**Crawling spider toy: product brief**

**Who and why**
- For children from three years, and for anyone who likes to scare a friend.
- A small battery toy that looks like a black widow and scurries off by itself when switched on. No steering and no remote control.

**Look**
- Eight long, thin legs that all move as it runs.
- Velvety black back with a raised, glossy red hourglass. Eight eyes, palps and fangs on the face.

**Targets**
- Size over everything: at most 160 mm long, 130 mm wide and 45 mm high.
- Mass with battery: at most 25 g, so that it does no harm when it drops on someone.
- Speed: at least 40 mm/s on a smooth, hard floor.
- Running time: half an hour on a fresh battery.
- Runs on a battery that any supermarket sells.

**Safety and handling**
- Toy safety to ISO 8124-1: nothing that a child can grip comes off under a pull of 70 N. This covers every leg along its whole length and the battery cover.
- The battery is reached only with a tool, and the fastener stays with the cover.
- No hard points that break off or prick.
- A child will press the toy down on the table. It must run afterwards.
- Used indoors and dry.

**Volume and cost**
- 1,000,000 a year.
- A cheap product: cost decides between any two solutions that both work.

**Maker**
- A plastic toy maker with hand assembly.
- Moulds must open in one straight line, without slides.
- Line workers get no adjusting to do: pieces drop in and are fixed.

## Design

Places are in mm: z up from the floor, y from the middle of the body toward the tail, x to the spider's left.

## What the brief asks in numbers

- A pull of 70 N is about 340 times the weight of a 21 g toy. It sizes the leg roots and the battery door.
- At 40 mm/s nothing needs much power. Mass and piece count decide the drive.
- A child's hand pushes whatever touches the floor up into the body.

## 1. Shake it along instead of walking it

1. **Walking legs** need a gearbox, cranks and eight pivots, and each pivot must survive 70 N.
2. **Hidden wheels** are simpler. A 10 mm wheel at 50 mm/s turns at 95 rpm. A small motor turns at 10,000, so this needs a gearbox of about 105:1.
3. **Bristles** need one motor with an off-centre weight. Each turn shakes the body, and slanted bristles turn the shake into a step. At 167 turns a second, a 0.3 mm step gives 50 mm/s.

I take the bristles. The legs could serve as the bristles, but the front ones are over 80 mm long and flex 2 to 3 mm at the tip, up to ten times the step. So the legs hang clear of the floor and only quiver.

## 2. One button cell

An AAA cell weighs about 11.5 g and would bring the toy to about 30 g, over the limit. An LR44 weighs 2 g and measures 11.6 × 5.4 mm. Half an hour at 80 mA takes 40 mAh of its rated 120. The price is a heavy draw for so small a cell.

## 3. The motor lies along the body

A coin motor lying flat would shake the toy only level with the floor. A 6 × 10 mm motor with its shaft along the body also throws it up and down. It is bought with a tungsten weight on its shaft.

- Throw: 0.6 g mm × (1047 rad/s)² is about 0.65 N, more than three times the toy's weight.
- Torque: lifting the weight takes 0.6 g mm × 9.81 = 0.006 mN m. The motor gives 0.05 running and 0.15 at stall.
- Shaft, 0.8 mm: 0.65 N × 1.8 mm from the bush gives about 23 MPa.
- Balance: the motor and weight, 1.7 g, lie about 8 mm ahead of the middle. The 2 g cell lies about 8 mm behind it. The bristle tips span y −8.7 to 10.1, so these two balance between them.

The can lies in two cradle ribs bored 5.95 mm, under a clamp of the same bore. The 0.05 mm pinch is to keep it from rattling and wasting its shake; the tolerances of can and bores can use it up, and must be worked out.

## 4. Bristles held from inside

- Two rows of six, 18 mm apart, at 3.75 mm pitch. They lean 12 degrees with the tips trailing, so the toy runs head first.
- One silicone piece, Shore 50 A. Its 1.2 mm web lies inside the belly, and each bristle passes through its own window.
- The motor clamp has a rail over each row, so a hand's push goes through the web into the clamp and its four studs. I estimate that the bristles fold at 36 N and that the clamp bears about 44 N.
- A single bristle tears at about 45 N, so they must be fewer and thicker, with 7 mm² at the tip instead of 4.1: 45 N × 7 / 4.1 = 77 N. That is little to spare on an estimate, so tearing samples must settle the area. Speed, folding load and the web's hold must then be worked out anew.

## 5. Legs in two sets of four

Eight loose legs mean eight pieces to sort and seat. Two sets of four, each on a root bar, drop into a slot between the shells. Hard legs would snap, so they are TPE (a copolyester elastomer, Shore 40 D).

- Each bar has three eyes over 3.4 mm posts. One post alone takes 70 N × 1.3 mm / 4.0 mm³ = 23 MPa; ABS yields at about 40.
- A flange on the bar stands 1.2 mm up behind the upper shell's wall.
- The front tips hang about 4 mm above the floor. They droop by an estimated 0.7 mm.

## 6. A door for a button cell

- Two tongues at the front, each 3.4 × 1.4 mm. Pried at the middle of that edge: 70 N × 1.0 mm / 2.2 mm³ = 32 MPa. The tongues stand 8.4 mm apart and a corner lies 2.3 mm outside, so there one tongue takes 70 N × 10.7 / 8.4 = 89 N, at 80 MPa. Each must be 2.2 mm thick, which makes it 89 N × 1.0 mm / 2.7 mm³ = 33 MPa. The belly's ledge under it must be worked out for the same pull, and the thicker tongue must still swing in past the plus contact and the cell's pocket.
- An M2 screw at the rear runs in a steel nut, because a plastic thread wears with each battery change. A thinner neck keeps the screw in the door. It leaves the nut after 1.9 mm and can back out 2.3.
- The door is flush with the belly, so no edge stands out to pry.

## 7. Shell, face and mark

- Two ABS shells: 1.2 mm walls, 1.0 mm domes, three 1.7 × 7 screws from below.
- The face is TPE, so palps and fangs bend. It hangs on the lower shell's rim, and the upper shell comes down over its T-shaped plug. No glue is needed if the plug passes its 70 N pull.
- The hourglass is a separate red moulding, which gives a clean raised edge beside the flock.

## 8. One loop of wire

Cell, plus contact, switch, motor, minus contact. There is no board. The slide switch's lever passes through the belly, and two props on the upper shell hold its body down. Three 32 AWG wires are soldered. Two of them cross above the weight, so a fork on the clamp carries them 2.2 mm clear of it.

## Making it, a million a year

- **Shells, clamp, door, hourglass:** injection-moulded ABS. Most ribs and bosses carry draft, and openings shut off between the mould halves, so there are no slides. The upper shell is flocked, the hourglass cavity polished.
- **Legs and face:** injection-moulded TPE. The parting follows each leg's arch.
- **Bristles:** moulded liquid silicone, soft enough to strip the slanted blades out.
- **Contacts:** 0.15 × 3 mm spring steel from a progressive die, nickel plated.
- **Bought:** motor with weight, switch, cell, screws, nut, wire.

## Putting it together

1. Flock the upper shell and glue in the hourglass. Drive the captive screw through the door.
2. Into the lower shell from above: bristles, switch, motor.
3. Lay on the clamp and both contacts. Stake all six studs in one stroke.
4. Solder the wires, fix them in the fork with hot melt, and test at 1.5 V.
5. Drop in the nut, both leg sets and the face.
6. Lower the upper shell and drive three screws from below.
7. Insert the cell, hook in the door, swing it shut and screw it down.

The only service is a new cell: one screw, and the door swings out.

## Check against the brief

| Target | Verdict |
|---|---|
| 160 × 130 × 45 mm | Met: about 144 × 117 × 38 |
| 25 g | Met on the estimate of 21 g; weigh the first mouldings |
| 40 mm/s | To be tested; 50 expected |
| Half an hour | To be tested; an LR44 gives less than its rating at 80 mA. If it falls short, the motor must draw less |
| Supermarket battery | Met: LR44 |
| 70 N, leg roots | Met by calculation for an outward pull: 23 MPa in a post, of about 40. A pull along the body, across the posts' ribs, is to be tested; a post alone, bending from the floor, would see 70 N × 5.8 mm / 4.5 mm³ = 90 MPa, so what the rest of the slot carries must first be worked out, or a cross rib added |
| 70 N, battery door | Missed at a front corner, if a child finds a grip there: 80 MPa in one tongue, more than ABS bears. At the middle of the edge it is 32 |
| 70 N, toes | To be tested: 70 N / 3.14 mm² = 22 MPa in the thinnest waist, 2 mm; expect 80 N or more |
| 70 N, single bristle | Missed: 17 MPa at the tip; expect about 45 N |
| 70 N, face, hourglass and switch lever | To be tested; a fang's 2 mm waist sees 22 MPa, and the toes' TPE may part at 25 |
| Tool for the battery | To be tested: the screw needs one, but the flush door must also give fingers no grip at its corners |
| Captive fastener | Met: the screw stays in the door by its neck, with a 2.0 mm thread behind a 1.7 mm hole |
| No hard points | To be tested: legs, palps and fangs are TPE, but the switch's hard lever stands 2.8 mm out of the belly |
| Pressed on the table | To be tested; little margin between 36 and 44 N, and the switch's lever meets the table once the toy sinks 3.2 mm. The lever must become shorter, or the push it passes to the switch and props be worked out |
| All legs move | To be tested: droop and quiver leave the front tips under 1 mm of air |
| No slides in the moulds | Met |
| No adjusting on the line | Met: pieces drop in and are staked, screwed, glued or soldered |
| Velvety back, raised hourglass, eight eyes | Met |
| Indoors and dry | Met: this use asks for no seals, and there are none |
| Cheap, a million a year | Not costed: moulds, bought pieces and the hand assembly's time must be worked out before release |

The toes are my trade-off: thinner ones would look finer. But a 1.5 mm waist sees 40 MPa and parts at 45 to 55 N, so toes, fangs and palps are at least 2 mm thick out to their rounded tips: 45 N × (2.0 / 1.5)² = 80 N. The thicker toe would take about 0.2 mm of the air under the front tips, so they sit 0.3 mm higher than thin ones would. A pull test must settle the grade before release.

The model below still has the thin door tongues and bristles. Both hold up the release until they are redrawn and pass the 70 N pull.

design.py (build123d, millimetres) builds the pieces and their assembly, and ends with product, the parts list, where each made piece names the folder of its shop programs. Its other words: bodies: what moves as one, the first standing still; joins: how the copies of a body hold; joints: a tree, each at 0 in the pose drawn; holds_by: the pair that keeps a setting, or hand, or load; flexible: thin and springy; stops: copies that meet at the end of a range; cables: drawn only; order: each copy with the way it comes from, and how far; show: about six seconds of the product at work; set: formed after fitting; limbs: a latch, tab or flap that bends as part of its piece; yearly: how many are made in a year; spec: the ratings, loads, sizes and flows of such a product; turn: leaves its place by turning; drives: what moves each axis. Part 1 of 2:

FILE: design.py
"""Crawling spider toy: a bristle robot with eight soft legs, shaken along by one motor and an LR44 cell.

The head points to -y, +x is the spider's left, and the origin lies on the floor between the bristle rows.
"""
import math
from functools import cache

from build123d import *


# Body. An oval is (front y, back y, half width); fullness is (front, back, side), 2 being an ellipse.
WALL, DOME_WALL = 1.2, 1.0  # the domes carry nothing, and are thinner
RIB = 1.0
DRAFT, FINE_DRAFT = 1, 0.7  # on walls; on ribs and bosses
PLAY = 0.1
LEAD_IN = 0.3
BELLY = 6
FLOOR = BELLY + WALL
LOW_SEAM = 12  # round the head, and under the leg slots
HIGH_SEAM = 16  # round the tail, and over the leg slots
SLOT_FRONT, SLOT_BACK = -17.5, 14.5
UPPER_RIM = [(SLOT_FRONT - 0.2, LOW_SEAM), (SLOT_FRONT, HIGH_SEAM)]  # (y, z) where each shell's rim steps from one seam to the other
LOWER_RIM = [(SLOT_BACK - 2.5, LOW_SEAM), (SLOT_BACK, LOW_SEAM + 1.8), (SLOT_BACK + 0.2, HIGH_SEAM)]
ABDOMEN = (-16.7, 25.3, 19.6)
THORAX = (-27.6, -7, 12.3)
# A lobe: its widest oval and that oval's height, its last oval and that one's height, its fullness
ABDOMEN_DOME = (ABDOMEN, HIGH_SEAM, (0, 2.5, 1.5), 37.6, (1.8, 2.5, 2.5))
THORAX_DOME = (THORAX, LOW_SEAM, (-16, -13, 1.5), 24.2, (2.1, 2.4, 2.5))
NECK_MID = 15.5
NECK_ROWS = [(-19, 11.2, 23.2), (-17, 11.7, 24.1), (-15, 11.9, 25.1), (-13, 12.1, 27), (-11, 12.9, 29.4), (-9, 13.8, 31)]  # the blend between the domes: y, half width, top
ABDOMEN_BOWL = (ABDOMEN, HIGH_SEAM, (-16, 14, 13), BELLY, (2, 1.8, 2))
THORAX_BOWL = (THORAX, LOW_SEAM, (-23, -8, 6.5), BELLY, (2.2, 2, 2))
LIP_WIDE, LIP_HIGH = 0.5, 0.6

# Hourglass: the corners of its left half from the front point to the back one, and their radii
MARK = [(0, 2.9, 1), (3.6, 6.3, 8), (9.3, 8.7, 1.2), (7.5, 12, 5), (3.4, 15, 1), (6, 17.2, 4), (7.2, 19.9, 1), (2.8, 21.2, 6), (0, 23.2, 1)]
MARK_SUNK, MARK_PROUD, MARK_EDGE = 0.3, 0.7, 0.6
MARK_PEGS = [(0, 7.5), (0, 13)]
PEG, MARK_PAD = 1.6, 0.8

# Face: soft like the legs, so that palps and fangs bend and neither break nor prick
FACE_Y = -25.3
FACE_MID = 10.5
FACE = (-30.8, -18, 7.2)
FACE_DOME = (FACE, FACE_MID, (-25, -23, 1), 18.8, (2, 2, 2.4))
FACE_CHIN = (FACE, FACE_MID, (-27, -22, 3), 7.2, (2, 2, 2))
EYES = [(1.8, -27.1, 17, 1.2), (4.2, -26.9, 16, 1), (1.4, -29.6, 13.6, 1), (3.7, -28.4, 13.9, 1.2)]  # centre and radius
SOCKET_R, SOCKET_DEEP = 1.3, 0.8  # the dimple round each eye, as shares of the eye's radius
PALP = [(5, -27.5, FACE_MID), (4.8, -32.8, 9.4), (4.5, -36.3, 5.5)]
PALP_THICK = [(3, 2.9, 2.7), (2.6, 2.3, 2)]
FANG = [(2.3, -28.5, FACE_MID), (2.2, -31.4, 9.6), (2.1, -33.7, 6.6)]
FANG_THICK = [(2.6, 2.6, 2.4), (2.3, 2, 2)]
PLUG_NECK, PLUG_FLANGE, PLUG_HIGH = 2.6, (5.2, 1.6), 4.5
PLUG_FOOT_WIDE, PLUG_FOOT_DEEP, PLUG_LEAD_IN = 3.2, 3, 0.5
MOUTH_Y, MOUTH_SIZE, MOUTH_TOP = -27.6, (6, 2), 14.5  # cores the face out from below

# Legs: copolyester elastomer of Shore 40 D, which droops 0.7 at a front tip, so that the bristles alone carry the toy
# Left legs, front to back: root, hip, knee, shin's top, ankle, toe's root, tip. The right ones are their mirror image
LEGS = [
    [(9.7, -14.5, 14), (15.5, -15.7, 15.6), (29.4, -25.6, 26.4), (32.6, -30, 26.5), (44.5, -50.9, 24.6), (49.8, -67.2, 12.5), (52, -76, 4.6)],
    [(12.9, -8.2, 14), (17.8, -10, 15.9), (32.8, -14.1, 21.7), (38.4, -18.7, 20.6), (53.7, -34.8, 15.7), (57, -46.8, 11.1), (54.5, -53.6, 7.4)],
    [(17, -0.6, 14), (21.6, -0.4, 16.7), (34, 4.6, 22.3), (39, 8, 22.2), (51, 22.8, 18.1), (54.6, 34.7, 12.8), (54.5, 40.2, 9.2)],
    [(17.1, 7.6, 14), (22.6, 9.3, 17), (27.8, 18.3, 25.4), (29.3, 26.3, 25), (31.2, 51.4, 17.2), (24.9, 60.8, 13.3), (18.2, 67.5, 8.9)],
]
# Each segment's diameter at its swell, its waist and its end: hip, thigh, knee, shin, foot, toe. None is under 2, for a pull of 70 N
LEG_THICK = [
    [(3.8, 3.9, 4.3), (4.3, 2.9, 3.9), (3.6, 3.6, 3.9), (4.4, 3.1, 3.6), (3.3, 2.2, 2.6), (2.6, 2, 2)],
    [(3.8, 3.9, 4.3), (3.7, 3, 4.1), (3, 3.1, 3.7), (3.8, 2.7, 3.4), (2.9, 2, 2.4), (2.6, 2, 2)],
    [(3.8, 3.9, 4.3), (4.3, 3.5, 4.4), (3.3, 3.7, 4), (4, 2.9, 3.5), (3.1, 2.5, 2.9), (2.6, 2, 2)],
    [(3.8, 3.9, 4.3), (3.8, 3.3, 4.5), (3.4, 3.9, 4.1), (4.2, 2.9, 3.9), (3.1, 2.3, 2.9), (2.6, 2, 2)],
]
SWELLS = [0.35, 0.35, 0.3, 0.1, 0.15, 0.2]  # where each segment's swell lies along it
WAIST, NECK, KNUCKLE = 0.72, 0.8, 0.7  # the waist's place, the neck's share of the swell, the rounding of a segment's end
LEG_BOWS = [{1: (0, 0, 0.3), 5: (0.3, 0, 0.4)}, {1: (0, 0, 0.9), 4: (0.8, 0.2, 0)}, {1: (0, 0, 0.5)}, {1: (0.6, -0.3, 0), 2: (0, 0, 0.6), 5: (0, 0, 0.3)}]  # the curved segments
MITRE, TIP = 4, 0.5  # how far a joint's slant reaches into a segment; the flat on a tip
BAR_SUNK, BAR_WIDE = 0.6, 2.7
BAR_FLANGE, BAR_FLANGE_ENDS = 1.2, (-11.5, 13)  # stands behind the upper shell's wall, so that no leg pulls out
LEDGE_ENDS, LEDGE_Z, LEDGE_HIGH = (-6.4, -1.6), 13.9, 1.3  # the rib between the second and the third hip
BAR_EYES, TIE_TURNS = [(7.7, -14.1), (12.9, -3), (13.9, 8)], (-30, 0, 35)  # each post's rib lies the way its legs are pulled
EYE_LUG, EYE_HIGH, EYE_TIE = 6.2, 2.4, 4
EYE_POST, EYE_POST_TOP, EYE_CORE, EYE_CORE_DEEP = 3.4, 15, 1.4, 6.5
ARCH = 4.7  # the width of the notch over each hip
LEGS_TURN = 37  # a leg set's own axes lie square to its front leg
LEG_ZONES = {4: (22, -8.2, 58, 50), 3: (22, -22, 72, 50), 1: (-8, -95, 10, -24), 2: (7, -80, 35, -21.5)}  # the free part of each leg, in those axes
LEG_FLEX = 2.5

# Bristles: silicone of Shore 50 A. The toy should bounce on them near 120 Hz and step 0.3 at each turn of the weight, about 50 mm/s
BRISTLES, BRISTLE_PITCH, BRISTLE_LEAN, BRISTLE_HIGH, BRISTLE_Y = 6, 3.75, 12, 5.5, 0.7
BRISTLE_ROWS = 18
BRISTLE_FLEX = 9
BRISTLE_ROOT, BRISTLE_TIP, BRISTLE_CORNER = (2.8, 2.4), (2.6, 1.7), 0.6
# Their web lies inside the belly, under the motor clamp, and each bristle fills a window of its own
WEB_Z, WEB_THICK, WEB_WIDE, WEB_ENDS = 7.8, 1.2, 3.2, (-10.2, 10.2)
WEB_TOP = WEB_Z + WEB_THICK

# Drive: a vibration motor, sold with its weight staked on
MOTOR_D, MOTOR_L, SHAFT_D, SHAFT_OUT, MOTOR_NOSE = 6, 10, 0.8, 3.7, (2.2, 0.8)
MOTOR_Y, MOTOR_Z = -11, LOW_SEAM  # the can's front face
MOTOR_RPM = 10000
WEIGHT_R, WEIGHT_HUB, WEIGHT_L, WEIGHT_GAP = 3, 1, 2, 1.6  # tungsten alloy, 0.6 g mm off centre: 0.65 N, three times the toy's weight
WEIGHT_ROOM = 0.7
CRADLE_D, CRADLE_WIDE, CRADLE_PITCH = 5.95, 8.4, 6

# Motor clamp: an arch on the can and a rail on each row of bristles, heat-staked on four studs that also peg the web
CLAMP_Y, CLAMP_LONG, CLAMP_THICK, CLAMP_FOOT = -7, 4.4, 1.0, 1.5  # the arch's feet carry the rails when the toy is pressed on its bristles
CLAMP_STUDS = [(6.2, CLAMP_Y), (8.5, 12.4)]  # on the left side
CLAMP_RIB_HIGH, CLAMP_BEAD = 1.6, (0.9, 0.15)  # the bead bites into the web, whatever the mouldings' scatter
FORK_SIZE, FORK_AT, FORK_FLOOR, FORK_TOP = (3.4, 1.2), -0.8, 5.2, 7  # above the motor's axis: keeps two wires off the weight
STAKE_D, STAKE_TOP, STAKE_HIGH = 3, 2.4, 0.9

# Slide switch SPDT 8.5 x 3.7, its lever down through the belly
SWITCH_Y = -17.3
SWITCH_L, SWITCH_W, SWITCH_H = 8.5, 3.7, 3.5
LEVER_SIZE, LEVER_OUT, LEVER_TRAVEL = (2, 1.5), 4, 2
SWITCH_PIN_PITCH, SWITCH_PIN_OUT = 2.5, 3.2
SWITCH_NEST, SWITCH_ROOM = 1.6, (SWITCH_L + 2 * PLAY, SWITCH_W + 2 * PLAY)
PROP_X, PROP_SIZE, SOLDER_ROOM = 4, (1.6, 3.2), 1.4  # each prop keeps this far from the outer pin's middle

# Cell, pocket and door: LR44 to IEC 60086, 11.25 to 11.6 across and 5 to 5.4 high
CELL_D, CELL_H, CELL_CAP = 11.6, 5.4, 8.8
CELL_Y, CELL_ASIDE = 7.6, 0.25  # the plus contact pushes it against the pocket's far wall
POCKET_D, POCKET_DEEP, POCKET_WALL = 12.2, 5.8, 1.1
DOOR_WIDE, DOOR_THICK, DOOR_FRONT, DOOR_CORNER = 13, 1.6, -1.8, 0.6
DOOR_TOP = BELLY + DOOR_THICK
DOOR_ROOM = 0.2  # over the door, which seats on its tongues and its lug alone
TONGUE_PITCH, TONGUE_WIDE, TONGUE_OUT, TONGUE_THICK = 8.4, 3.4, 1.4, 1.4  # the two bear a pull of 70 N at the middle of the edge, at 32 MPa; at a corner one alone sees 80, so they must still become 2.2 thick
TONGUE_Z, TONGUE_ROOT, TONGUE_HEEL, TONGUE_SLIDE = FLOOR + PLAY, 1.3, 2.4, 3.3  # root, heel and room to slide out lie behind the door's front edge
LUG_Z, LUG_THICK, LUG_WIDE, LUG_OUT, LUG_SWING = 9.6, 1.5, 6, 2, 0.35  # with the door off, the lug's room is the notch for a fingernail
LUG_TOP = LUG_Z + LUG_THICK
DOOR_SCREW_Y, DOOR_TILT = 16.7, 18

# Contacts: laid on from above and heat-staked. A leaf is a list of (straight run, bend after it) from the solder tab's end, as it sits on the largest cell
STRIP, STRIP_BEND, LEAF_WIDE, LEAF_ROOM = 0.15, 1, 3, 3.5
TAB_LONG, TAB_HOLE, TAB_HOLE_AT = 4.8, 1.5, 1.4  # from the tab's end to the stud, and to the solder hole
CONTACT_TURN = 235  # both lie on one line through the pocket's middle; places are measured along it
MINUS_AT, MINUS_Z, MINUS_WINDOW, MINUS_LEAF = -10, 15.9, (-6.3, 1.4), [(6.4, -21), (7.7, 50), (0.8, 0)]
PLUS_AT, PLUS_Z, PLUS_WINDOW, PLUS_LEAF = 2.8, 18.6, (4.2, 8.8), [(6.75, -92), (6.5, 56), (2, 0)]
# Degrees that each root bend is made further than it sits. Minus: 1 mm of preload, plus: 1.2; 0.6 to 1.1 N from the smallest cell to the largest
MINUS_FREE, PLUS_FREE = 8, 9

# Screws
SCREW_D, SCREW_L, SCREW_HEAD = 1.7, 7, (3.2, 1.4)
BOSS, PILOT, CLEAR, WELL = 3.6, 1.35, 1.9, 3.6
SHELL_SCREWS = [(4.6, -22, LOW_SEAM), (-4.6, -22, LOW_SEAM), (0, 21.7, HIGH_SEAM)]  # where each boss meets its well
BOSS_REACH = 18  # enough to meet the dome
SEAT = 1.2  # the floor of a well, under the screw's head
# The door's captive screw runs in a steel nut. It backs out 2.3 on its neck, and has left the nut after 1.9
CAPTIVE_D, CAPTIVE_PITCH, CAPTIVE_L, CAPTIVE_HEAD = 2, 0.4, 6, (3.5, 1.3)
CAPTIVE_NECK, CAPTIVE_LONG, CAPTIVE_HOLE = 1.5, 3.8, 1.7  # the plain neck under its head, and the door's hole
CAPTIVE_FUNNEL = (3.6, 2.3)  # takes the backed-out thread as the door swings
NUT_FLATS, NUT_HIGH, NUT_Z, NUT_BOSS = 4, 1.6, 13.7, 6.6  # ISO 4032 M2
NUT_RIB_OUT = 1.4  # past the screw's axis: the rib bears on both sides of the nut's hole, and keeps the nut square
WIRE = 0.6  # 32 AWG

UP = (Align.CENTER, Align.CENTER, Align.MIN)
DOWN = (Align.CENTER, Align.CENTER, Align.MAX)
FAR = 50
AT_MOTOR = Location((0, MOTOR_Y, MOTOR_Z), (90, 0, 0))
AT_SWITCH = Location((0, SWITCH_Y, FLOOR + SWITCH_H), (0, 180, 0))
AT_CELL = Location((0, CELL_Y, DOOR_TOP), CONTACT_TURN)
AT_MINUS = AT_CELL * Pos(MINUS_AT, 0, MINUS_Z - DOOR_TOP)
AT_PLUS = AT_CELL * Pos(PLUS_AT, 0, PLUS_Z - DOOR_TOP)


def oval(size, inset=0.0, start=1):
    """It starts at its back (1) or front (-1)."""
    front, back, half = size
    return Wire([Edge.make_ellipse((back - front) / 2 - inset, half - inset, Plane((0, (front + back) / 2, 0), x_dir=(0, start, 0), z_dir=(0, 0, 1)))])


def lobe(rim, rim_z, crown, crown_z, fullness, inset=0.0, start=1):
    """A dome or bowl, lofted through ovals from its rim to its flat crown. inset gives the same form that far inside."""
    rim = (rim[0] + inset, rim[1] - inset, rim[2] - inset)
    crown = (crown[0] + inset / 3, crown[1] - inset / 3, crown[2] - inset / 3)
    rise = crown_z - rim_z - math.copysign(1, crown_z - rim_z) * inset
    last, sections = math.radians(84), []
    for step in range(13):
        high = math.sin(last * step / 12)
        share = high / math.sin(last)
        round_off = [1 - (1 - high ** n) ** (1 / n) for n in fullness]
        whole = [1 - (1 - math.sin(last) ** n) ** (1 / n) for n in fullness]
        size = [a + (b - a) * (0.96 * part / full + 0.04 * share) for a, b, part, full in zip(rim, crown, round_off, whole)]  # the straight share gives the rim its draft
        sections.append(Pos(Z=rim_z + rise * share) * oval(size, start=start))
    return Solid.make_loft(sections)


def sideways(outline, half=FAR):
    """A prism across the body from an outline of (y, z)."""
    return Solid.extrude(Face(Wire.make_polygon([(-half, y, z) for y, z in outline])), (2 * half, 0, 0))


def behind_face(inset, widest):
    """All that lies behind the shells' front walls, which lean back from the height `widest`."""
    y, lean = FACE_Y + inset, FAR * math.tan(math.radians(DRAFT))
    return sideways([(y + lean, widest - FAR), (y, widest), (y + lean, widest + FAR), (FAR, widest + FAR), (FAR, widest - FAR)])


def under_rim(rim):
    return sideways([(-FAR, LOW_SEAM), *rim, (FAR, HIGH_SEAM), (FAR, -FAR), (-FAR, -FAR)])


@cache
def abdomen(inset=0.0):
    return lobe(*ABDOMEN_DOME, inset)


def neck(inset=0.0):
    """The blend between the domes, lofted along the body."""
    sections = []
    for y, half, top in NECK_ROWS:
        across = Plane((0, y + inset / 2, NECK_MID), x_dir=(0, 0, -1), z_dir=(0, 1, 0))
        sections.append(Wire([Edge.make_ellipse(top - NECK_MID - inset, half - inset, across)]))
    return Solid.make_loft(sections)


@cache
def back(inset=0.0):
    """The two domes and their blend as one solid."""
    return abdomen(inset).fuse(lobe(*THORAX_DOME, inset) & behind_face(inset, LOW_SEAM - 1)).fuse(neck(inset))


@cache
def belly(inset=0.0):
    """The two bowls as one solid."""
    return lobe(*ABDOMEN_BOWL, inset).fuse(lobe(*THORAX_BOWL, inset) & behind_face(inset, LOW_SEAM + 1))


def lip(play=0.0):
    """The tongue on the lower shell's rim, at the head and at the tail; with play, its rebate."""
    outside, inside = WALL - LIP_WIDE - 0.05 - play, WALL - 0.05 + 4 * play
    stretches = [(THORAX, LOW_SEAM, FACE_Y + WALL + 0.3, SLOT_FRONT - 1), (ABDOMEN, HIGH_SEAM, SLOT_BACK + 1, FAR)]
    with BuildPart() as tongue:
        for size, z, start, end in stretches:
            with BuildSketch(Plane.XY.offset(z - play)):
                add(Face(oval(size, outside), [oval(size, inside)]))
                with Locations((0, (start + end) / 2)):
                    Rectangle(FAR, end - start + 2 * play, mode=Mode.INTERSECT)
            extrude(amount=LIP_HIGH + 2 * play)
    return tongue.part


def post(d, high, at, way):
    """A round post of diameter d at its free end `at`, which grows by its draft toward its root, up (1) or down (-1)."""
    return Solid.make_cone(d / 2, d / 2 + high * math.tan(math.radians(FINE_DRAFT)), high, Plane(at, z_dir=(0, 0, way)))


def spine(joints, bows, number, share):
    """The cross plane of a jointed limb, a share of the way along one segment: square to it, and mitred at the joints."""
    points = [Vector(joint) for joint in joints]
    ways = [(b - a).normalized() for a, b in zip(points, points[1:])]
    start, run, bow = points[number], points[number + 1] - points[number], Vector(bows.get(number, (0, 0, 0)))
    normal = (run + bow * 4 * (1 - 2 * share)).normalized()
    for other, gone in ((max(number - 1, 0), share), (min(number + 1, len(ways) - 1), 1 - share)):
        pull = max(0, 1 - gone * run.length / min(MITRE, run.length / 2)) ** 2
        normal = normal * (1 - pull) + (ways[number] + ways[other]).normalized() * pull
    return Plane(start + run * share + bow * 4 * share * (1 - share), x_dir=normal.cross(Vector(0, 0, 1)).cross(-normal), z_dir=normal)


def girth(along, long, thick, swell, neck, next_neck):
    """A segment's radius: from its neck over a swell and a waist to a flared knuckle, or to a round tip."""
    full, waist, last = (d / 2 for d in thick)
    crest, hollow, knuckle = swell * long, WAIST * long - KNUCKLE, long - KNUCKLE
    if along < crest:
        return neck + (full - neck) * math.sin(math.pi / 2 * along / crest)
    if along < hollow:
        return waist + (full - waist) * math.cos(math.pi / 2 * (along - crest) / (hollow - crest)) ** 2
    if along < knuckle:
        share = (along - hollow) / (knuckle - hollow)
        return waist + (last - waist) * (share if last < waist else math.sin(math.pi / 2 * share) ** 2)
    return next_neck + (last - next_neck) * math.sqrt(max(0, 1 - ((along - knuckle) / KNUCKLE) ** 2))


def limb(joints, thicks, swells, bows, neck_share=NECK):
    """A leg, palp or fang: one loft through circles for each segment."""
    necks, segments = [neck_share * thick[0] / 2 for thick in thicks] + [TIP / 2], []
    for number, (thick, swell) in enumerate(zip(thicks, swells)):
        long = math.dist(joints[number], joints[number + 1])
        count = 10 + round(long / 3)
        shares = [math.sin(math.pi / 2 * step / count) ** 2 for step in range(count + 1)]
        segments.append(Solid.make_loft([
            Wire.make_circle(girth(share * long, long, thick, swell, *necks[number:number + 2]), spine(joints, bows, number, share)) for share in shares]))
    sides = [face for piece in segments for face in piece.faces() if face.geom_type != GeomType.PLANE]
    ends = [piece.faces().filter_by(GeomType.PLANE).sort_by_distance(at)[0] for piece, at in ((segments[0], joints[0]), (segments[-1], joints[-1]))]
    return Solid(Shell(sides + ends))


def hip_arches():
    """The eight notches in the upper shell's rim."""
    with BuildPart() as arches:
        for root, hip, *_ in LEGS:
            way = Vector(hip) - Vector(root)
            with BuildSketch(Plane(root, x_dir=Vector(0, 0, 1).cross(way), z_dir=way).offset(-0.5)):
                with Locations((0, -ARCH / 2)):
                    SlotCenterToCenter(ARCH, ARCH, rotation=90)
            extrude(amount=way.length + 1.5)
        mirror(about=Plane.YZ)
    return arches.part


def hourglass(grow=0.0):
    """The mark's outline, as a prism through the abdomen."""
    corners = MARK + [(-x, y, r) for x, y, r in MARK[-2:0:-1]]
    with BuildPart() as prism:
        with BuildSketch(Plane.XY.offset(HIGH_SEAM + 2)) as outline:
            Polygon([corner[:2] for corner in corners], align=None)
            for x, y, radius in corners:
                fillet(outline.vertices().sort_by_distance((x, y, 0))[0], radius)
            if grow:
                offset(amount=grow)
        extrude(amount=FAR)
    return prism.part


def mark_pegs(d):
    return [Solid.make_cylinder(d / 2, FAR, Plane((x, y, HIGH_SEAM + 2))) for x, y in MARK_PEGS]


def plug_notch():
    """Takes the face's neck; its mouth is flared."""
    half = (PLUG_NECK + PLAY) / 2
    edge = [(half + PLUG_LEAD_IN, LOW_SEAM - 1), (half + PLUG_LEAD_IN, LOW_SEAM), (half, LOW_SEAM + 2 * PLUG_LEAD_IN), (half, LOW_SEAM + PLUG_HIGH)]
    outline = [(x, FACE_Y - 0.5, z) for x, z in edge + [(-x, z) for x, z in reversed(edge)]]
    return Solid.extrude(Face(Wire.make_polygon(outline)), (0, WALL + 1, 0))


@cache
def make_upper_shell():
    with BuildPart() as fittings:
        for x, y, z in SHELL_SCREWS:
            add(post(BOSS, BOSS_REACH, (x, y, z), 1))
            with BuildSketch(Plane.XY.offset(z + 1)):  # ties the boss to the wall
                with Locations((x, y + math.copysign(3, y))):
                    Rectangle(RIB, 4)
            extrude(amount=BOSS_REACH - 4, taper=-FINE_DRAFT)
        with BuildSketch(Plane.XY.offset(HIGH_SEAM)):  # a rib on the tail boss shuts in the door's nut
            with Locations((0, DOOR_SCREW_Y - NUT_RIB_OUT)):
                Rectangle(WALL, SHELL_SCREWS[-1][1] - DOOR_SCREW_Y + NUT_RIB_OUT, align=(Align.CENTER, Align.MIN))
        extrude(amount=BOSS_REACH, taper=-FINE_DRAFT)
        with BuildSketch(Plane.XY.offset(FLOOR + SWITCH_H)):  # two props hold the switch down, hollowed round its solder joints
            with Locations((0, SWITCH_Y)):
                with GridLocations(2 * PROP_X, 0, 2, 1):
                    Rectangle(*PROP_SIZE)
                with GridLocations(2 * SWITCH_PIN_PITCH, 0, 2, 1):
                    Circle(SOLDER_ROOM, mode=Mode.SUBTRACT)
        extrude(amount=BOSS_REACH, taper=-FINE_DRAFT)
        add(back(WALL / 2).fuse(Solid.make_box(2 * SWITCH_L, SWITCH_W, 3, Plane((-SWITCH_L, SWITCH_Y - SWITCH_W / 2, LOW_SEAM - 2)))), mode=Mode.INTERSECT)
    with BuildPart() as shell:
        add(back())
        under_mark = hourglass(MARK_PAD) - abdomen(WALL)  # the wall steps in under the mark's seat
        add((back(DOME_WALL) & behind_face(WALL, LOW_SEAM - 1)) - under_mark, mode=Mode.SUBTRACT)
        add(under_rim(UPPER_RIM), mode=Mode.SUBTRACT)
        add(hip_arches(), mode=Mode.SUBTRACT)
        add(lip(PLAY), mode=Mode.SUBTRACT)
        add(plug_notch(), mode=Mode.SUBTRACT)
        add(hourglass(PLAY) - abdomen(MARK_SUNK), mode=Mode.SUBTRACT)
        add(mark_pegs(PEG + 2 * PLAY), mode=Mode.SUBTRACT)
        add(fittings.part)
        for x, y, z in SHELL_SCREWS:
            with Locations((x, y, z)):
                Cylinder(PILOT / 2, SCREW_L, align=UP, mode=Mode.SUBTRACT)
                Cone(CLEAR / 2, PILOT / 2, LEAD_IN, align=UP, mode=Mode.SUBTRACT)
    return shell.part


@cache
def make_hourglass():
    with BuildPart() as mark:
        add(hourglass())
        add(lobe(*ABDOMEN_DOME, -MARK_PROUD, start=-1), mode=Mode.INTERSECT)
        fillet([edge for edge in mark.edges() if edge.bounding_box().min.Z > HIGH_SEAM + 3], MARK_EDGE)
        add(abdomen(MARK_SUNK - 0.03), mode=Mode.SUBTRACT)
        for peg in mark_pegs(PEG):
            add((peg & abdomen()) - abdomen(WALL + 0.6))
    return mark.part


@cache
def make_face_mask():
    lean = FAR * math.tan(math.radians(FINE_DRAFT))
    dome = lobe(*FACE_DOME)
    brow = dome.faces().sort_by(SortBy.AREA)[-1]
    with BuildPart() as face:
        add([dome, lobe(*FACE_CHIN)])
        add(sideways([(FACE_Y - lean, FACE_MID - FAR), (FACE_Y, FACE_MID), (FACE_Y - lean, FACE_MID + FAR), (0, FAR), (0, -FAR)]), mode=Mode.SUBTRACT)
        for side in (1, -1):
            for x, y, z, radius in EYES:
                spot = brow.closest_points((side * x, y, z))[0]
                with Locations(spot + brow.normal_at(spot) * radius * (SOCKET_R - SOCKET_DEEP)):
                    Sphere(radius * SOCKET_R, rotation=(0, 0, -90), mode=Mode.SUBTRACT)
            for x, y, z, radius in EYES:
                with Locations((side * x, y, z)):
                    Sphere(radius, rotation=(0, 0, 90))
            for joints, thicks in ((PALP, PALP_THICK), (FANG, FANG_THICK)):
                add(limb([(side * x, y, z) for x, y, z in joints], thicks, (0.35, 0.25), {}, 0.9))
        with BuildSketch(Plane.XY.offset(MOUTH_TOP)):
            with Locations((0, MOUTH_Y)):
                SlotOverall(*MOUTH_SIZE)
        extrude(amount=-MOUTH_TOP, taper=-DRAFT, mode=Mode.SUBTRACT)
        with BuildSketch(Plane.XY.offset(LOW_SEAM)):  # the upper shell's front wall comes down over a T, and shuts it in
            with Locations((0, FACE_Y + WALL + PLAY / 2)):
                Rectangle(*PLUG_FLANGE, align=(Align.CENTER, Align.MIN))
        extrude(amount=PLUG_HIGH, taper=FINE_DRAFT)
        chamfer(face.edges(Select.LAST).group_by(Axis.Z)[-1].sort_by(Axis.Y)[0], PLUG_LEAD_IN)
        with BuildSketch(Plane.XY.offset(LOW_SEAM)):
            with Locations((0, FACE_Y + WALL / 2 + LEAD_IN)):
                Rectangle(PLUG_NECK, WALL + 4 * LEAD_IN)
        extrude(amount=PLUG_HIGH, taper=FINE_DRAFT)
        with BuildSketch(Plane.XY.offset(LOW_SEAM)):  # until then the face hangs on the lower shell's rim, by a foot between the screw wells
            with Locations((0, FACE_Y + WALL + PLAY / 2)):
                Rectangle(PLUG_FOOT_WIDE, PLUG_FLANGE[1], align=(Align.CENTER, Align.MIN))
        extrude(amount=-PLUG_FOOT_DEEP, taper=FINE_DRAFT)
        chamfer(face.edges(Select.LAST).group_by(Axis.Z)[0], PLUG_LEAD_IN)
    return face.part


def root_bar(ovals, sunk, start, end):
    """The plan of the bar that carries four legs and fills the slot between the shells."""
    with BuildSketch() as bar:
        add([Face(oval(size, sunk)) for size in ovals])
        add([Face(oval(size, BAR_SUNK + BAR_WIDE)) for size in ovals], mode=Mode.SUBTRACT)
        with Locations((0, start)):
            Rectangle(FAR, end - start, align=Align.MIN, mode=Mode.INTERSECT)
    return bar.sketch


@cache
def make_left_legs():
    turn = Rot(Z=-LEGS_TURN)
    with BuildPart() as legs:
        with BuildSketch(Plane.XY.offset(HIGH_SEAM - 1)):
            add(turn * root_bar([ABDOMEN], DOME_WALL + 2 * PLAY, *BAR_FLANGE_ENDS))
        extrude(amount=BAR_FLANGE + 1)
        with BuildSketch(Plane.XY.offset(LOW_SEAM)):
            add(turn * root_bar([ABDOMEN, THORAX], BAR_SUNK, SLOT_FRONT + PLAY, SLOT_BACK - PLAY))
        extrude(amount=HIGH_SEAM - LOW_SEAM)
        with BuildSketch(Plane.XY.offset(LEDGE_Z)):
            add(turn * root_bar([ABDOMEN], 0, *LEDGE_ENDS))
        extrude(amount=LEDGE_HIGH)
        with Locations(turn), Locations(*[(x, y, LOW_SEAM) for x, y in BAR_EYES]):
            Cylinder(EYE_LUG / 2, EYE_HIGH, align=UP)
            Cylinder(EYE_POST / 2 + PLAY, HIGH_SEAM, align=UP, mode=Mode.SUBTRACT)
        add(turn * Pos(Y=-PLAY) * under_rim(LOWER_RIM), mode=Mode.SUBTRACT)
        for joints, thicks, bows in zip(LEGS, LEG_THICK, LEG_BOWS):
            add(turn * limb(joints, thicks, SWELLS, bows))
    return legs.part


@cache
def make_right_legs():
    with BuildPart() as legs:
        add(make_left_legs())
        mirror(about=Plane.YZ, mode=Mode.REPLACE)
    return legs.part


BRISTLE_TRAIL = BRISTLE_HIGH * math.tan(math.radians(BRISTLE_LEAN))
BRISTLE_ROOTS = [BRISTLE_Y - BRISTLE_TRAIL + (k - (BRISTLES - 1) / 2) * BRISTLE_PITCH for k in range(BRISTLES)]
BRISTLE_PLACES = [(side * BRISTLE_ROWS / 2, y) for side in (1, -1) for y in BRISTLE_ROOTS]
WEB_X = (BRISTLE_ROWS - BRISTLE_ROOT[0] + WEB_WIDE) / 2
STUDS = [(side * x, y) for x, y in CLAMP_STUDS for side in (1, -1)]


def web_plan(grow=0.0):
    """The H that the bristles' web and the motor clamp have in common."""
    front, rear = WEB_ENDS
    with BuildSketch() as plan:
        for start, end in (((WEB_X, front), (WEB_X, rear)), ((WEB_X, rear), CLAMP_STUDS[1])):
            SlotCenterPoint((Vector(start) + Vector(end)) / 2, end, WEB_WIDE + 2 * grow)
        mirror(about=Plane.YZ)
        with Locations((0, CLAMP_Y)):
            Rectangle(2 * WEB_X, CLAMP_LONG + 2 * grow)
    return plan.sketch


@cache
def make_bristles():
    with BuildPart() as blade:
        with BuildSketch():
            with Locations((0, BRISTLE_TRAIL)):
                RectangleRounded(*BRISTLE_TIP, BRISTLE_CORNER)
        with BuildSketch(Plane.XY.offset(BRISTLE_HIGH)) as root:
            RectangleRounded(*BRISTLE_ROOT, BRISTLE_CORNER)
        loft()
        extrude(Pos(Z=BRISTLE_HIGH) * root.sketch_local, amount=WEB_Z - BRISTLE_HIGH)
    with BuildPart() as unit:
        with BuildSketch(Plane.XY.offset(WEB_Z)):
            add(web_plan())
            with Locations(*STUDS):
                Circle((PEG + PLAY) / 2, mode=Mode.SUBTRACT)
        extrude(amount=WEB_THICK)
        with Locations(AT_MOTOR):  # clear of the can
            Cylinder(MOTOR_D / 2 + 2 * PLAY, MOTOR_L, align=DOWN, mode=Mode.SUBTRACT)
        with Locations(*BRISTLE_PLACES):
            add(blade.part)
    return unit.part


def lug_plan(grow=0.0, swing=0.0):
    """From the cell's middle to behind the door's screw."""
    with BuildSketch() as plan:
        with Locations((0, CELL_Y)):
            RectangleRounded(LUG_WIDE + 2 * grow, DOOR_SCREW_Y + LUG_OUT - CELL_Y + grow + swing, DOOR_CORNER + grow, align=(Align.CENTER, Align.MIN))
    return plan.sketch


def door_plan(grow=0.0):
    """Square at the front, round about the cell, and running out into the lug."""
    half = DOOR_WIDE / 2 + grow
    rim, tail = half / math.sqrt(2), LUG_WIDE / 2 + grow - DOOR_CORNER
    with BuildSketch() as plan:
        with Locations((0, DOOR_FRONT - grow)):
            Rectangle(2 * half, CELL_Y - DOOR_FRONT + grow, align=(Align.CENTER, Align.MIN))
        fillet(plan.vertices().group_by(Axis.Y)[0], DOOR_CORNER + grow)
        with Locations((0, CELL_Y)):
            Circle(half)
            Polygon((rim, rim), (tail, 2 * rim - tail), (-tail, 2 * rim - tail), (-rim, rim), align=None)
    return plan.sketch


def cell_room(grow=0.0):
    """The cell's pocket; grown, the housing round it."""
    with BuildPart() as room:
        with BuildSketch(Plane(AT_CELL)):
            Circle(POCKET_D / 2 + grow)
        extrude(amount=POCKET_DEEP + grow, taper=FINE_DRAFT)
    return room.part


def tongue_rooms(start, long):
    """Through the floor above the door: a stretch of the room for each of its tongues."""
    with BuildPart() as rooms:
        with BuildSketch(Plane.XY.offset(TONGUE_Z)):
            with Locations((0, start)), GridLocations(TONGUE_PITCH, 0, 2, 1):
                Rectangle(TONGUE_WIDE + 4 * PLAY, long, align=(Align.CENTER, Align.MIN))
        extrude(amount=TONGUE_THICK + LEAD_IN)
    return rooms.part


def belly_openings():
    """What is sunk into the lower shell from below."""
    with BuildPart() as openings:
        add(cell_room())
        with Locations(AT_CELL * Pos(Z=DOOR_ROOM)):
            Cone(POCKET_D / 2 + LEAD_IN, POCKET_D / 2 - LEAD_IN, 2 * LEAD_IN, align=UP)
        with BuildSketch(Plane.XY.offset(DOOR_TOP + DOOR_ROOM)):
            add(door_plan(PLAY))
        extrude(amount=-DOOR_THICK - 1, taper=-DRAFT)
        add(tongue_rooms(DOOR_FRONT - PLAY, TONGUE_SLIDE + PLAY))
        with BuildSketch(Plane.XY.offset(LUG_TOP)):
            add(lug_plan(PLAY, LUG_SWING - PLAY))
        extrude(amount=BELLY - 1 - LUG_TOP, taper=-FINE_DRAFT)
        with Locations((0, DOOR_SCREW_Y, LUG_TOP)):
            Cone(*(d / 2 for d in CAPTIVE_FUNNEL), NUT_Z - LUG_TOP, align=UP)
        for x, y, z in SHELL_SCREWS:
            add(post(WELL, z - BELLY, (x, y, z - SEAT), -1))
    return openings.part


def windows():
    """What is open from above into the cell's compartment: over the ledges for the door's tongues, and for the contacts' leaves."""
    with BuildPart() as cut:
        add(tongue_rooms(DOOR_FRONT - PLAY - TONGUE_OUT, TONGUE_OUT))
        for (start, end), z in ((MINUS_WINDOW, DOOR_TOP + POCKET_DEEP - PLAY), (PLUS_WINDOW, DOOR_TOP - PLAY)):
            with BuildSketch(Plane(AT_CELL).offset(z - DOOR_TOP)):
                with Locations(((start + end) / 2, 0)):
                    Rectangle(end - start, LEAF_ROOM)
            extrude(amount=PLUS_Z + 1 - z, taper=-FINE_DRAFT)
    return cut.part


def stud(foot, through, staked):
    """A stud through pieces of that thickness: with its staked head, or the same plastic as it is moulded."""
    with BuildPart() as whole:
        with Locations(Vector(foot) + Vector(0, 0, through)):
            add(post(PEG, through, (0, 0, 0), -1))
            if staked:
                Cone(STAKE_D / 2, STAKE_TOP / 2, STAKE_HIGH, align=UP)
            else:
                Cone(PEG / 2, (PEG - LEAD_IN) / 2, STAKE_HIGH * ((STAKE_D + STAKE_TOP) / (2 * PEG - LEAD_IN)) ** 2, align=UP)
    return whole.part


@cache
def make_lower_shell(staked=True):
    base, seat = BELLY + WALL / 2, Vector(AT_MINUS.position.X, AT_MINUS.position.Y)
    post_tops = [(side * x, y, EYE_POST_TOP) for x, y in BAR_EYES for side in (1, -1)]
    leg_posts = [post(EYE_POST, EYE_POST_TOP - base, at, -1) for at in post_tops]
    with BuildPart() as fittings:
        with BuildSketch(Plane.XY.offset(base)):  # the floor steps up over the door
            add(door_plan(RIB))
        extrude(amount=DOOR_TOP + POCKET_WALL - base)
        with BuildSketch(Plane.XY.offset(LUG_TOP + POCKET_WALL)):  # and over its lug, with a tie to the minus contact's seat
            add(lug_plan(POCKET_WALL, LUG_SWING))
            SlotCenterPoint((seat + Vector(0, DOOR_SCREW_Y)) / 2, seat, 2 * RIB)
        extrude(amount=base - LUG_TOP - POCKET_WALL, taper=-FINE_DRAFT)
        add(post(NUT_BOSS, HIGH_SEAM - PLAY - base, (0, DOOR_SCREW_Y, HIGH_SEAM - PLAY), -1))
        add(post(LEAF_WIDE, MINUS_Z - base, AT_MINUS.position, -1))
        with BuildSketch(Plane.XY.offset(base)):  # a level seat for the bristles' web
            add(web_plan(4 * PLAY))
        extrude(amount=WEB_Z - base)
        for x, y, z in SHELL_SCREWS:
            add(post(WELL + 2 * RIB, z - base, (x, y, z), -1))
        add(leg_posts)
        with BuildSketch(Plane.XY.offset(LOW_SEAM - PLAY)):  # a rib ties each post to the wall
            with Locations(*[Location(eye, turn) * Pos(X=EYE_POST / 4) for eye, turn in zip(BAR_EYES, TIE_TURNS)]):
                Rectangle(EYE_TIE, RIB, align=(Align.MIN, Align.CENTER))
            mirror(about=Plane.YZ)
        extrude(amount=base - LOW_SEAM + PLAY, taper=-FINE_DRAFT)
        with BuildSketch(Plane.XY.offset(MOTOR_Z)):  # the motor's cradle
            with Locations((0, CLAMP_Y)), GridLocations(0, CRADLE_PITCH, 1, 2):
                Rectangle(CRADLE_WIDE, RIB)
        extrude(amount=base - MOTOR_Z, taper=-FINE_DRAFT)
        with BuildSketch(Plane.XY.offset(base)):  # a stop at each end of the can
            with Locations((0, MOTOR_Y + MOTOR_L + 2 * PLAY)):
                Rectangle(RIB, 2, align=(Align.CENTER, Align.MIN))
            with Locations((0, MOTOR_Y - WEIGHT_GAP + WEIGHT_ROOM)):
                Rectangle(MOTOR_D / 2, WEIGHT_GAP, align=(Align.CENTER, Align.MIN))
        extrude(amount=MOTOR_Z - 2 - base)
        with Locations(AT_MOTOR):
            Cylinder(CRADLE_D / 2, MOTOR_L, align=DOWN, mode=Mode.SUBTRACT)
        with BuildSketch(Plane.XY.offset(base)):  # the switch's nest, open toward the weight
            with Locations((0, SWITCH_Y)):
                Rectangle(*(size + 2 * RIB for size in SWITCH_ROOM))
                Rectangle(2 * WEIGHT_R, SWITCH_W, align=(Align.CENTER, Align.MIN), mode=Mode.SUBTRACT)
        extrude(amount=FLOOR + SWITCH_NEST - base)
        with BuildSketch(Plane.XY.offset(base)):
            with Locations((0, SWITCH_Y)):
                Rectangle(*SWITCH_ROOM)
        extrude(amount=LOW_SEAM, taper=-FINE_DRAFT, mode=Mode.SUBTRACT)
        add(belly(WALL / 3), mode=Mode.INTERSECT)
    with BuildPart() as shell:
        add(belly())
        add(belly(WALL), mode=Mode.SUBTRACT)
        add(under_rim(LOWER_RIM), mode=Mode.INTERSECT)
        with BuildSketch(Plane.XY.offset(WEB_Z)):
            add(web_plan(PLAY))
        extrude(amount=LOW_SEAM - WEB_Z, mode=Mode.SUBTRACT)
        add([lip(), fittings.part, cell_room(POCKET_WALL)])
        with BuildSketch(Plane(AT_PLUS)):  # the plus contact's seat stands on the pocket's roof, between the two windows
            Rectangle(PLUS_WINDOW[0] - MINUS_WINDOW[1] + 2 * PLAY, LEAF_WIDE)
        extrude(amount=DOOR_TOP + POCKET_DEEP - PLUS_Z, taper=-FINE_DRAFT)
        add([belly_openings(), windows()], mode=Mode.SUBTRACT)
        with BuildSketch(Plane.XY.offset(NUT_Z)):  # the nut's pocket
            with Locations((0, DOOR_SCREW_Y)):
                RegularPolygon((NUT_FLATS + PLAY) / 2, 6, major_radius=False)
        extrude(amount=HIGH_SEAM - NUT_Z, taper=-2 * DRAFT, mode=Mode.SUBTRACT)
        with BuildSketch(Plane.XY.offset(BELLY)):
            with Locations(*[place[:2] for place in SHELL_SCREWS]):
                Circle(CLEAR / 2)
        extrude(amount=HIGH_SEAM, mode=Mode.SUBTRACT)
        with BuildSketch(Plane.XY.offset(BELLY - 1)):
            with Locations((0, SWITCH_Y)):
                RectangleRounded(LEVER_SIZE[0] + LEVER_TRAVEL + 1, LEVER_SIZE[1] + 0.9, 0.4)
        extrude(amount=WALL + 1.4, mode=Mode.SUBTRACT)
        with Locations(*BRISTLE_PLACES):
            add(bristle_window(), mode=Mode.SUBTRACT)
        add([whole.split(Plane.XY.offset(LOW_SEAM - PLAY)) for whole in leg_posts])  # above the rim they stand free of the bowl
        with Locations(*post_tops):
            Cone(EYE_CORE / 2 - PLAY, EYE_CORE / 2, EYE_CORE_DEEP, align=DOWN, mode=Mode.SUBTRACT)
        add([stud((x, y, WEB_Z), WEB_THICK + (CLAMP_FOOT if y == CLAMP_Y else CLAMP_THICK), staked) for x, y in STUDS])
        add([stud(at.position, STRIP, staked) for at in (AT_MINUS, AT_PLUS)])
    return shell.part


def bristle_window():
    """Snug round a bristle's root, with a funnel for its tip."""
    wide, long = BRISTLE_ROOT
    with BuildPart() as window:
        for z, flare in ((BELLY - 1, 0), (WEB_Z - 2 * LEAD_IN, 0), (WEB_Z, 1)):
            with BuildSketch(Plane.XY.offset(z)):
                RectangleRounded(wide + flare * PLAY, long + flare * 2 * LEAD_IN, BRISTLE_CORNER)
        loft(ruled=True)
    return window.part


def head_room():
    """Under the door's lug, open toward the tail."""
    with BuildPart() as room:
        with BuildSketch(Plane.XY.offset(LUG_Z)):
            SlotCenterPoint((0, DOOR_SCREW_Y + LUG_OUT), (0, DOOR_SCREW_Y), CAPTIVE_HEAD[0] + LEAD_IN)
        extrude(amount=BELLY - 1 - LUG_Z, taper=-FINE_DRAFT)
    return room.part


@cache
def make_cell_door():
    tail = DOOR_SCREW_Y + LUG_OUT
    with BuildPart() as door:
        with BuildSketch(Plane.XY.offset(BELLY)):  # the lug rises behind the cell, so that the screw's head is sunk
            add(lug_plan())
        extrude(amount=LUG_TOP - BELLY, taper=FINE_DRAFT)
        with Locations((0, CELL_Y, LUG_TOP)):
            add(post(POCKET_D + 2 * LEAD_IN, LUG_TOP - BELLY, (0, 0, BELLY - LUG_TOP), 1), mode=Mode.SUBTRACT)
        add(sideways([(tail, LUG_Z), (tail - LUG_SWING, LUG_TOP), (tail, LUG_TOP)]), mode=Mode.SUBTRACT)
        with BuildSketch(Plane.XY.offset(BELLY)):
            add(door_plan())
        extrude(amount=DOOR_THICK)
        add(belly(), mode=Mode.INTERSECT)  # flush with the belly, so that no edge can be pried
        add(head_room(), mode=Mode.SUBTRACT)
        tip, top = DOOR_FRONT - TONGUE_OUT, TONGUE_Z + TONGUE_THICK
        tongue = sideways([(tip + LEAD_IN, TONGUE_Z), (tip, TONGUE_Z + LEAD_IN), (tip + PLAY, top), (DOOR_FRONT + TONGUE_ROOT, top),
                           (DOOR_FRONT + TONGUE_HEEL, DOOR_TOP), (DOOR_FRONT + TONGUE_HEEL, TONGUE_Z)], TONGUE_WIDE / 2)
        with GridLocations(TONGUE_PITCH, 0, 2, 1):
            add(tongue)
        with Locations((0, DOOR_SCREW_Y, LUG_Z)):  # the screw is driven through once, and then stays in the door by its neck
            Cylinder(CAPTIVE_HOLE / 2, LUG_THICK, align=UP, mode=Mode.SUBTRACT)
    return door.part


def motor_room(grow=0.0, long=FAR):
    """Under the clamp's arch; grown, the arch itself."""
    axis, radius = MOTOR_Z - WEB_TOP, CRADLE_D / 2 + grow
    foot = radius + axis * math.tan(math.radians(3 * DRAFT))
    with BuildPart() as room:
        with BuildSketch(Plane.XZ.offset(-CLAMP_Y)):
            with BuildLine():
                Polyline((-radius, axis), (-foot, 0), (foot, 0), (radius, axis))
                ThreePointArc((radius, axis), (0, axis + radius), (-radius, axis))
            make_face()
        extrude(amount=long / 2, both=True)
    return room.part


@cache
def make_motor_clamp():
    front, rear = WEB_ENDS
    axis, (bead_wide, bead_high) = MOTOR_Z - WEB_TOP, CLAMP_BEAD
    with BuildPart() as clamp:
        with BuildSketch():
            add(web_plan())
            with Locations(*STUDS):
                Circle(PEG / 2 + PLAY + RIB)
        extrude(amount=CLAMP_THICK)
        with Locations((0, CLAMP_Y)):
            Box(2 * WEB_X, CLAMP_LONG, CLAMP_FOOT, align=UP)
        with Locations(*STUDS):
            Cylinder(PEG / 2 + PLAY, CLAMP_FOOT, align=UP, mode=Mode.SUBTRACT)
        for wide, high in ((WALL, CLAMP_THICK + CLAMP_RIB_HIGH), (bead_wide, -bead_high)):
            with BuildSketch():
                with Locations((0, (front + rear) / 2)), GridLocations(2 * WEB_X, 0, 2, 1):
                    SlotOverall(rear - front, wide, rotation=90)
            extrude(amount=high)
        add(motor_room(CLAMP_THICK, CLAMP_LONG))
        with BuildSketch(Plane.XY.offset(axis + FORK_TOP)):
            with Locations((0, CLAMP_Y + FORK_AT)):
                Rectangle(*FORK_SIZE)
        extrude(amount=CRADLE_D / 2 - FORK_TOP, taper=-FINE_DRAFT)
        with Locations((0, CLAMP_Y + FORK_AT, axis + FORK_FLOOR)):
            Box(2 * WIRE + PLAY, CLAMP_LONG, FORK_TOP, align=UP, mode=Mode.SUBTRACT)
        add(motor_room(), mode=Mode.SUBTRACT)
    return clamp.part


def contact(leaf):
    """A strip with a solder tab at -x and its leaf at +x; the origin is on its seat, in the stud's hole."""
    with BuildPart() as strip:
        with BuildSketch(Plane.XZ):
            with BuildLine():
                at, way = Vector(-TAB_LONG, STRIP / 2), Vector(1, 0)
                for run, bend in leaf:
                    at = Line(at, at + way * run) @ 1
                    if bend:
                        arc = JernArc(at, way, STRIP_BEND + STRIP / 2, bend)
                        at, way = arc @ 1, arc % 1
            trace(line_width=STRIP)
        extrude(amount=LEAF_WIDE / 2, both=True)
        with BuildSketch():
            Circle((PEG + PLAY) / 2)
            with Locations((TAB_HOLE_AT - TAB_LONG, 0)):
                Circle(TAB_HOLE / 2)
        extrude(amount=STRIP, mode=Mode.SUBTRACT)
    return strip.part


def make_minus_contact():
    return contact(MINUS_LEAF)


def make_plus_contact():
    return contact(PLUS_LEAF)


def make_cell():
    with BuildPart() as cell:
        Cylinder(CELL_D / 2, CELL_H - 0.5, align=UP)
        fillet(cell.edges().filter_by(GeomType.CIRCLE), 0.4)
        Cylinder(CELL_CAP / 2, CELL_H, align=UP)  # the minus pole
    return cell.part


def make_motor_can():
    nose, long = MOTOR_NOSE
    with BuildPart() as can:
        Cylinder(MOTOR_D / 2, MOTOR_L, align=DOWN)
        fillet(can.edges().group_by(Axis.Z)[-1], 0.4)
        Cylinder(nose / 2, long, align=UP)  # the front bush
        with Locations((0, 0, long)):
            Cylinder(SHAFT_D / 2 + 0.03, MOTOR_L - 1, align=DOWN, mode=Mode.SUBTRACT)
    return can.part


def make_motor_shaft():
    with BuildPart() as shaft:
        with Locations((0, 0, SHAFT_OUT)):
            Cylinder(SHAFT_D / 2, SHAFT_OUT + MOTOR_L - 2, align=DOWN)
        chamfer(shaft.edges().group_by(Axis.Z)[-1], 0.1)
    return shaft.part


def make_weight():
    with BuildPart() as weight:
        with BuildSketch():
            Circle(WEIGHT_R)
            Rectangle(2 * WEIGHT_R, WEIGHT_R, align=(Align.CENTER, Align.MIN), mode=Mode.SUBTRACT)
            Circle(WEIGHT_HUB)
            Circle(SHAFT_D / 2, mode=Mode.SUBTRACT)
            with Locations((0, WEIGHT_HUB)):  # the groove whose lips the motor's maker stakes on the shaft
                Circle(SHAFT_D / 2, mode=Mode.SUBTRACT)
        extrude(amount=WEIGHT_L)
    return weight.part

def make_switch_body():
    with BuildPart() as body:
        Box(SWITCH_L - 0.4, SWITCH_W - 0.4, SWITCH_H, align=UP)
        with Locations((0, 0, SWITCH_H)):
            Box(SWITCH_L, SWITCH_W, SWITCH_H - 0.8, align=DOWN)  # the steel frame
            Box(LEVER_SIZE[0] + LEVER_TRAVEL + 0.04, LEVER_SIZE[1] + 0.2, 1, align=DOWN, mode=Mode.SUBTRACT)
        with GridLocations(SWITCH_PIN_PITCH, 0, 3, 1):
            Box(0.6, 0.4, SWITCH_PIN_OUT, align=DOWN)
    return body.part


def make_switch_lever():
    with BuildPart() as lever:
        with Locations((-LEVER_TRAVEL / 2, 0, SWITCH_H - 0.95)):
            Box(*LEVER_SIZE, LEVER_OUT + 0.95, align=UP)
    return lever.part


def pan_head(d, high):
    with BuildPart() as head:
        Cylinder(d / 2, high, align=UP)
        fillet(head.edges().group_by(Axis.Z)[-1], 0.6)
        with Locations((0, 0, high)):  # cross recess
            for turn in (0, 90):
                Box(1.8, 0.4, 0.9, rotation=(0, 0, turn), align=DOWN, mode=Mode.SUBTRACT)
    return head.part


def make_shell_screw():
    point = 0.8 * SCREW_D
    with BuildPart() as screw:
        add(pan_head(*SCREW_HEAD))
        Cylinder(SCREW_D / 2, SCREW_L - point, align=DOWN)
        with Locations((0, 0, -SCREW_L)):
            Cone(0.15, SCREW_D / 2, point, align=UP)
    return screw.part


def make_door_screw():
    with BuildPart() as screw:
        add(pan_head(*CAPTIVE_HEAD))
        Cylinder(CAPTIVE_NECK / 2, CAPTIVE_LONG, align=DOWN)
        with Locations((0, 0, -CAPTIVE_LONG)):
            Cylinder(CAPTIVE_D / 2, CAPTIVE_L - CAPTIVE_LONG, align=DOWN)
        chamfer(screw.edges().group_by(Axis.Z)[0], CAPTIVE_PITCH / 2)
    return screw.part


def make_door_nut():
    with BuildPart() as nut:
        with BuildSketch():
            RegularPolygon(NUT_FLATS / 2, 6, major_radius=False)
            Circle(CAPTIVE_D / 2, mode=Mode.SUBTRACT)
        extrude(amount=NUT_HIGH)
    return nut.part


if __name__ == "__main__":
    shell_screw = make_shell_screw()
    assembly = Compound(children=[
        Location() * make_lower_shell(),  # Lower shell-1
        Location() * make_upper_shell(),  # Upper shell-1
        Location() * make_hourglass(),  # Hourglass-1
        Location() * make_face_mask(),  # Face mask-1
        Rot(Z=LEGS_TURN) * make_left_legs(),  # Left legs-1
        Rot(Z=-LEGS_TURN) * make_right_legs(),  # Right legs-1
        Location() * make_bristles(),  # Bristles-1
        AT_MOTOR * make_motor_can(),  # Motor can-1
        AT_MOTOR * make_motor_shaft(),  # Motor shaft-1
        AT_MOTOR * Pos(Z=WEIGHT_GAP) * make_weight(),  # Weight-1
        Pos(Z=WEB_TOP) * make_motor_clamp(),  # Motor clamp-1
        AT_SWITCH * make_switch_body(),  # Switch body-1
        AT_SWITCH * make_switch_lever(),  # Switch lever-1
        AT_MINUS * make_minus_contact(),  # Minus contact-1
        AT_PLUS * make_plus_contact(),  # Plus contact-1
        AT_CELL * Pos(X=-CELL_ASIDE) * make_cell(),  # Cell-1
        Location() * make_cell_door(),  # Cell door-1
        Pos(0, DOOR_SCREW_Y, NUT_Z) * make_door_nut(),  # Door nut-1
        Location((0, DOOR_SCREW_Y, LUG_Z), (180, 0, 0)) * make_door_screw(),  # Door screw-1
        *[Location((x, y, z - SEAT), (180, 0, 0)) * shell_screw for x, y, z in SHELL_SCREWS],  # Shell screw
    ])


def leg_flexure(side, number):
    """A leg quivers up and down."""
    hip, knee = (Vector(side * x, y, z) for x, y, z in LEGS[number - 1][1:3])
    x0, y0, x1, y1 = LEG_ZONES[number]
    name = "Left" if side > 0 else "Right"
    return {"name": f"{name.lower()} leg {number}", "of": f"{name} legs-1", "box": [[min(side * x0, side * x1), y0, 0], [max(side * x0, side * x1), y1, FAR]],
            "at": hip + (knee - hip) * 0.25, "axis": (knee - hip).cross(Vector(0, 0, 1)).normalized(), "range": [-LEG_FLEX, LEG_FLEX]}


def bristle_flexure(number, root):
    """A left and a right bristle bend back under the weight's downward throw."""
    return {"name": f"bristles {number}", "of": "Bristles-1", "box": [[-FAR, root - BRISTLE_PITCH / 3, -1], [FAR, root + 0.6 * BRISTLE_PITCH, BRISTLE_HIGH - 0.2]],
            "at": [0, root, BRISTLE_HIGH - 0.2], "axis": [1, 0, 0], "range": [0, BRISTLE_FLEX]}


def shake(beat):
    legs = {f"{name} leg {number}": LEG_FLEX * (-1) ** (beat + number + k) for k, name in enumerate(("left", "right")) for number in LEG_ZONES}
    bristles = {f"bristles {number + 1}": BRISTLE_FLEX * (beat % 2) for number in range(BRISTLES)}
    return {"move": {"motor": 180 * (beat + 1), **legs, **bristles}, "seconds": 0.25, "steady": True}


def wire(colour, *points):
    return {"d": WIRE, "finish": f"{colour} plastic", "through": [["body", list(at), list(way)] for at, way in points]}


BEATS = 18
PIN_TOP = FLOOR + SWITCH_H + SWITCH_PIN_OUT
MOTOR_BACK, LEAD_X, LEAD_Z, LEAD_BEND = MOTOR_Y + MOTOR_L, 1, MOTOR_Z + 2.2, 3 * WIRE
PLUS_TAB, MINUS_TAB = ((at * Pos(TAB_HOLE_AT - TAB_LONG, 0, STRIP)).position for at in (AT_PLUS, AT_MINUS))
IN_FORK = (CLAMP_Y + FORK_AT, MOTOR_Z + FORK_FLOOR + WIRE)
OVER_WEIGHT = (SWITCH_Y + 1.3 * LEAD_BEND, IN_FORK[1])
MOTOR = "coreless vibration motor 6 x 10 with its weight, 0.6 g mm, 1.3 to 1.5 V 80 mA, 10000 rpm at 1.3 V"
SWITCH = "slide switch SPDT, 8.5 x 3.7, 2 mm travel, lever 4"
BLACK = "#17171c plastic"

product = {
    "name": "Crawling spider toy",
    "yearly": 1000000,
    "pieces": {
        "Lower shell": {"folder": "lower_shell", "material": "ABS", "finish": BLACK, "set": True},
        "Upper shell": {"folder": "upper_shell", "material": "ABS", "finish": "#35333e felt"},  # nylon flock on a sprayed adhesive, masked off the mark's and the face's seats, the rim and the arches
        "Hourglass": {"folder": "hourglass", "material": "ABS", "finish": "#e8162c plastic"},
        "Face mask": {"folder": "face_mask", "material": "TPE", "finish": BLACK},
        "Left legs": {"folder": "left_legs", "material": "TPE", "finish": BLACK},
        "Right legs": {"folder": "right_legs", "material": "TPE", "finish": BLACK},
        "Bristles": {"folder": "bristles", "material": "silicone", "finish": "#dcdae2 plastic"},
        "Motor clamp": {"folder": "motor_clamp", "material": "ABS", "finish": BLACK},
        "Cell door": {"folder": "cell_door", "material": "ABS", "finish": BLACK},
        "Minus contact": {"folder": "minus_contact", "material": "spring steel", "finish": "nickel", "flexible": True},
        "Plus contact": {"folder": "plus_contact", "material": "spring steel", "finish": "nickel", "flexible": True},
        "Motor can": {"bought": MOTOR, "material": "steel, nickel plated", "finish": "nickel", "grams": 1.15},
        "Motor shaft": {"bought": MOTOR, "material": "stainless steel", "finish": "steel", "grams": 0.06},
        "Weight": {"bought": MOTOR, "material": "tungsten alloy", "finish": "steel", "grams": 0.52},
        "Switch body": {"bought": SWITCH, "material": "zinc steel", "finish": "zinc steel", "grams": 0.24},
        "Switch lever": {"bought": SWITCH, "material": "pom", "finish": "black plastic", "grams": 0.04},
        "Cell": {"bought": "alkaline button cell LR44, 1.5 V 120 mAh", "material": "steel, nickel plated", "finish": "nickel", "grams": 2},
        "Shell screw": {"bought": "TAPPING 1.7x7"},
        "Door screw": {"bought": "captive screw M2 x 6, pan head, cross recess", "material": "zinc steel", "finish": "zinc steel", "grams": 0.19,
                       "threads": [{"male": True, "d": CAPTIVE_D, "pitch": CAPTIVE_PITCH, "from": [0, 0, -CAPTIVE_LONG], "to": [0, 0, -CAPTIVE_L]}]},
        "Door nut": {"bought": "ISO4032 M2"},
    },
    "bodies": {"body": ["Lower shell-1"], "rotor": ["Motor shaft-1", "Weight-1"], "lever": ["Switch lever-1"]},
    "joins": [
        ["Hourglass-1", "Upper shell-1", "glue"],
        ["Lower shell-1", "Minus contact-1", "stake"],
        ["Lower shell-1", "Plus contact-1", "stake"],
        ["Lower shell-1", "Motor clamp-1", "stake"],
    ],
    "joints": [
        {"name": "motor", "type": "hinge", "on": "body", "moves": "rotor", "at": [0, MOTOR_Y, MOTOR_Z], "axis": [0, -1, 0]},
        {"name": "switch", "type": "slide", "on": "body", "moves": "lever", "at": [0, SWITCH_Y, FLOOR], "axis": [-1, 0, 0], "range": [0, LEVER_TRAVEL],
         "holds_by": ["Switch lever-1", "Switch body-1"]},
    ],
    "stops": [{"joint": "switch", "at": at, "between": ["Switch lever-1", "Switch body-1"]} for at in (0, LEVER_TRAVEL)],
    "limbs": [*(leg_flexure(side, number) for side in (1, -1) for number in LEG_ZONES), *(bristle_flexure(k + 1, root) for k, root in enumerate(BRISTLE_ROOTS))],
    "drives": [{"joint": "motor", "by": ["Motor can-1", "Motor shaft-1"], "rated": 0.00005, "peak": 0.00015, "speed": MOTOR_RPM * 6, "brake": False}],
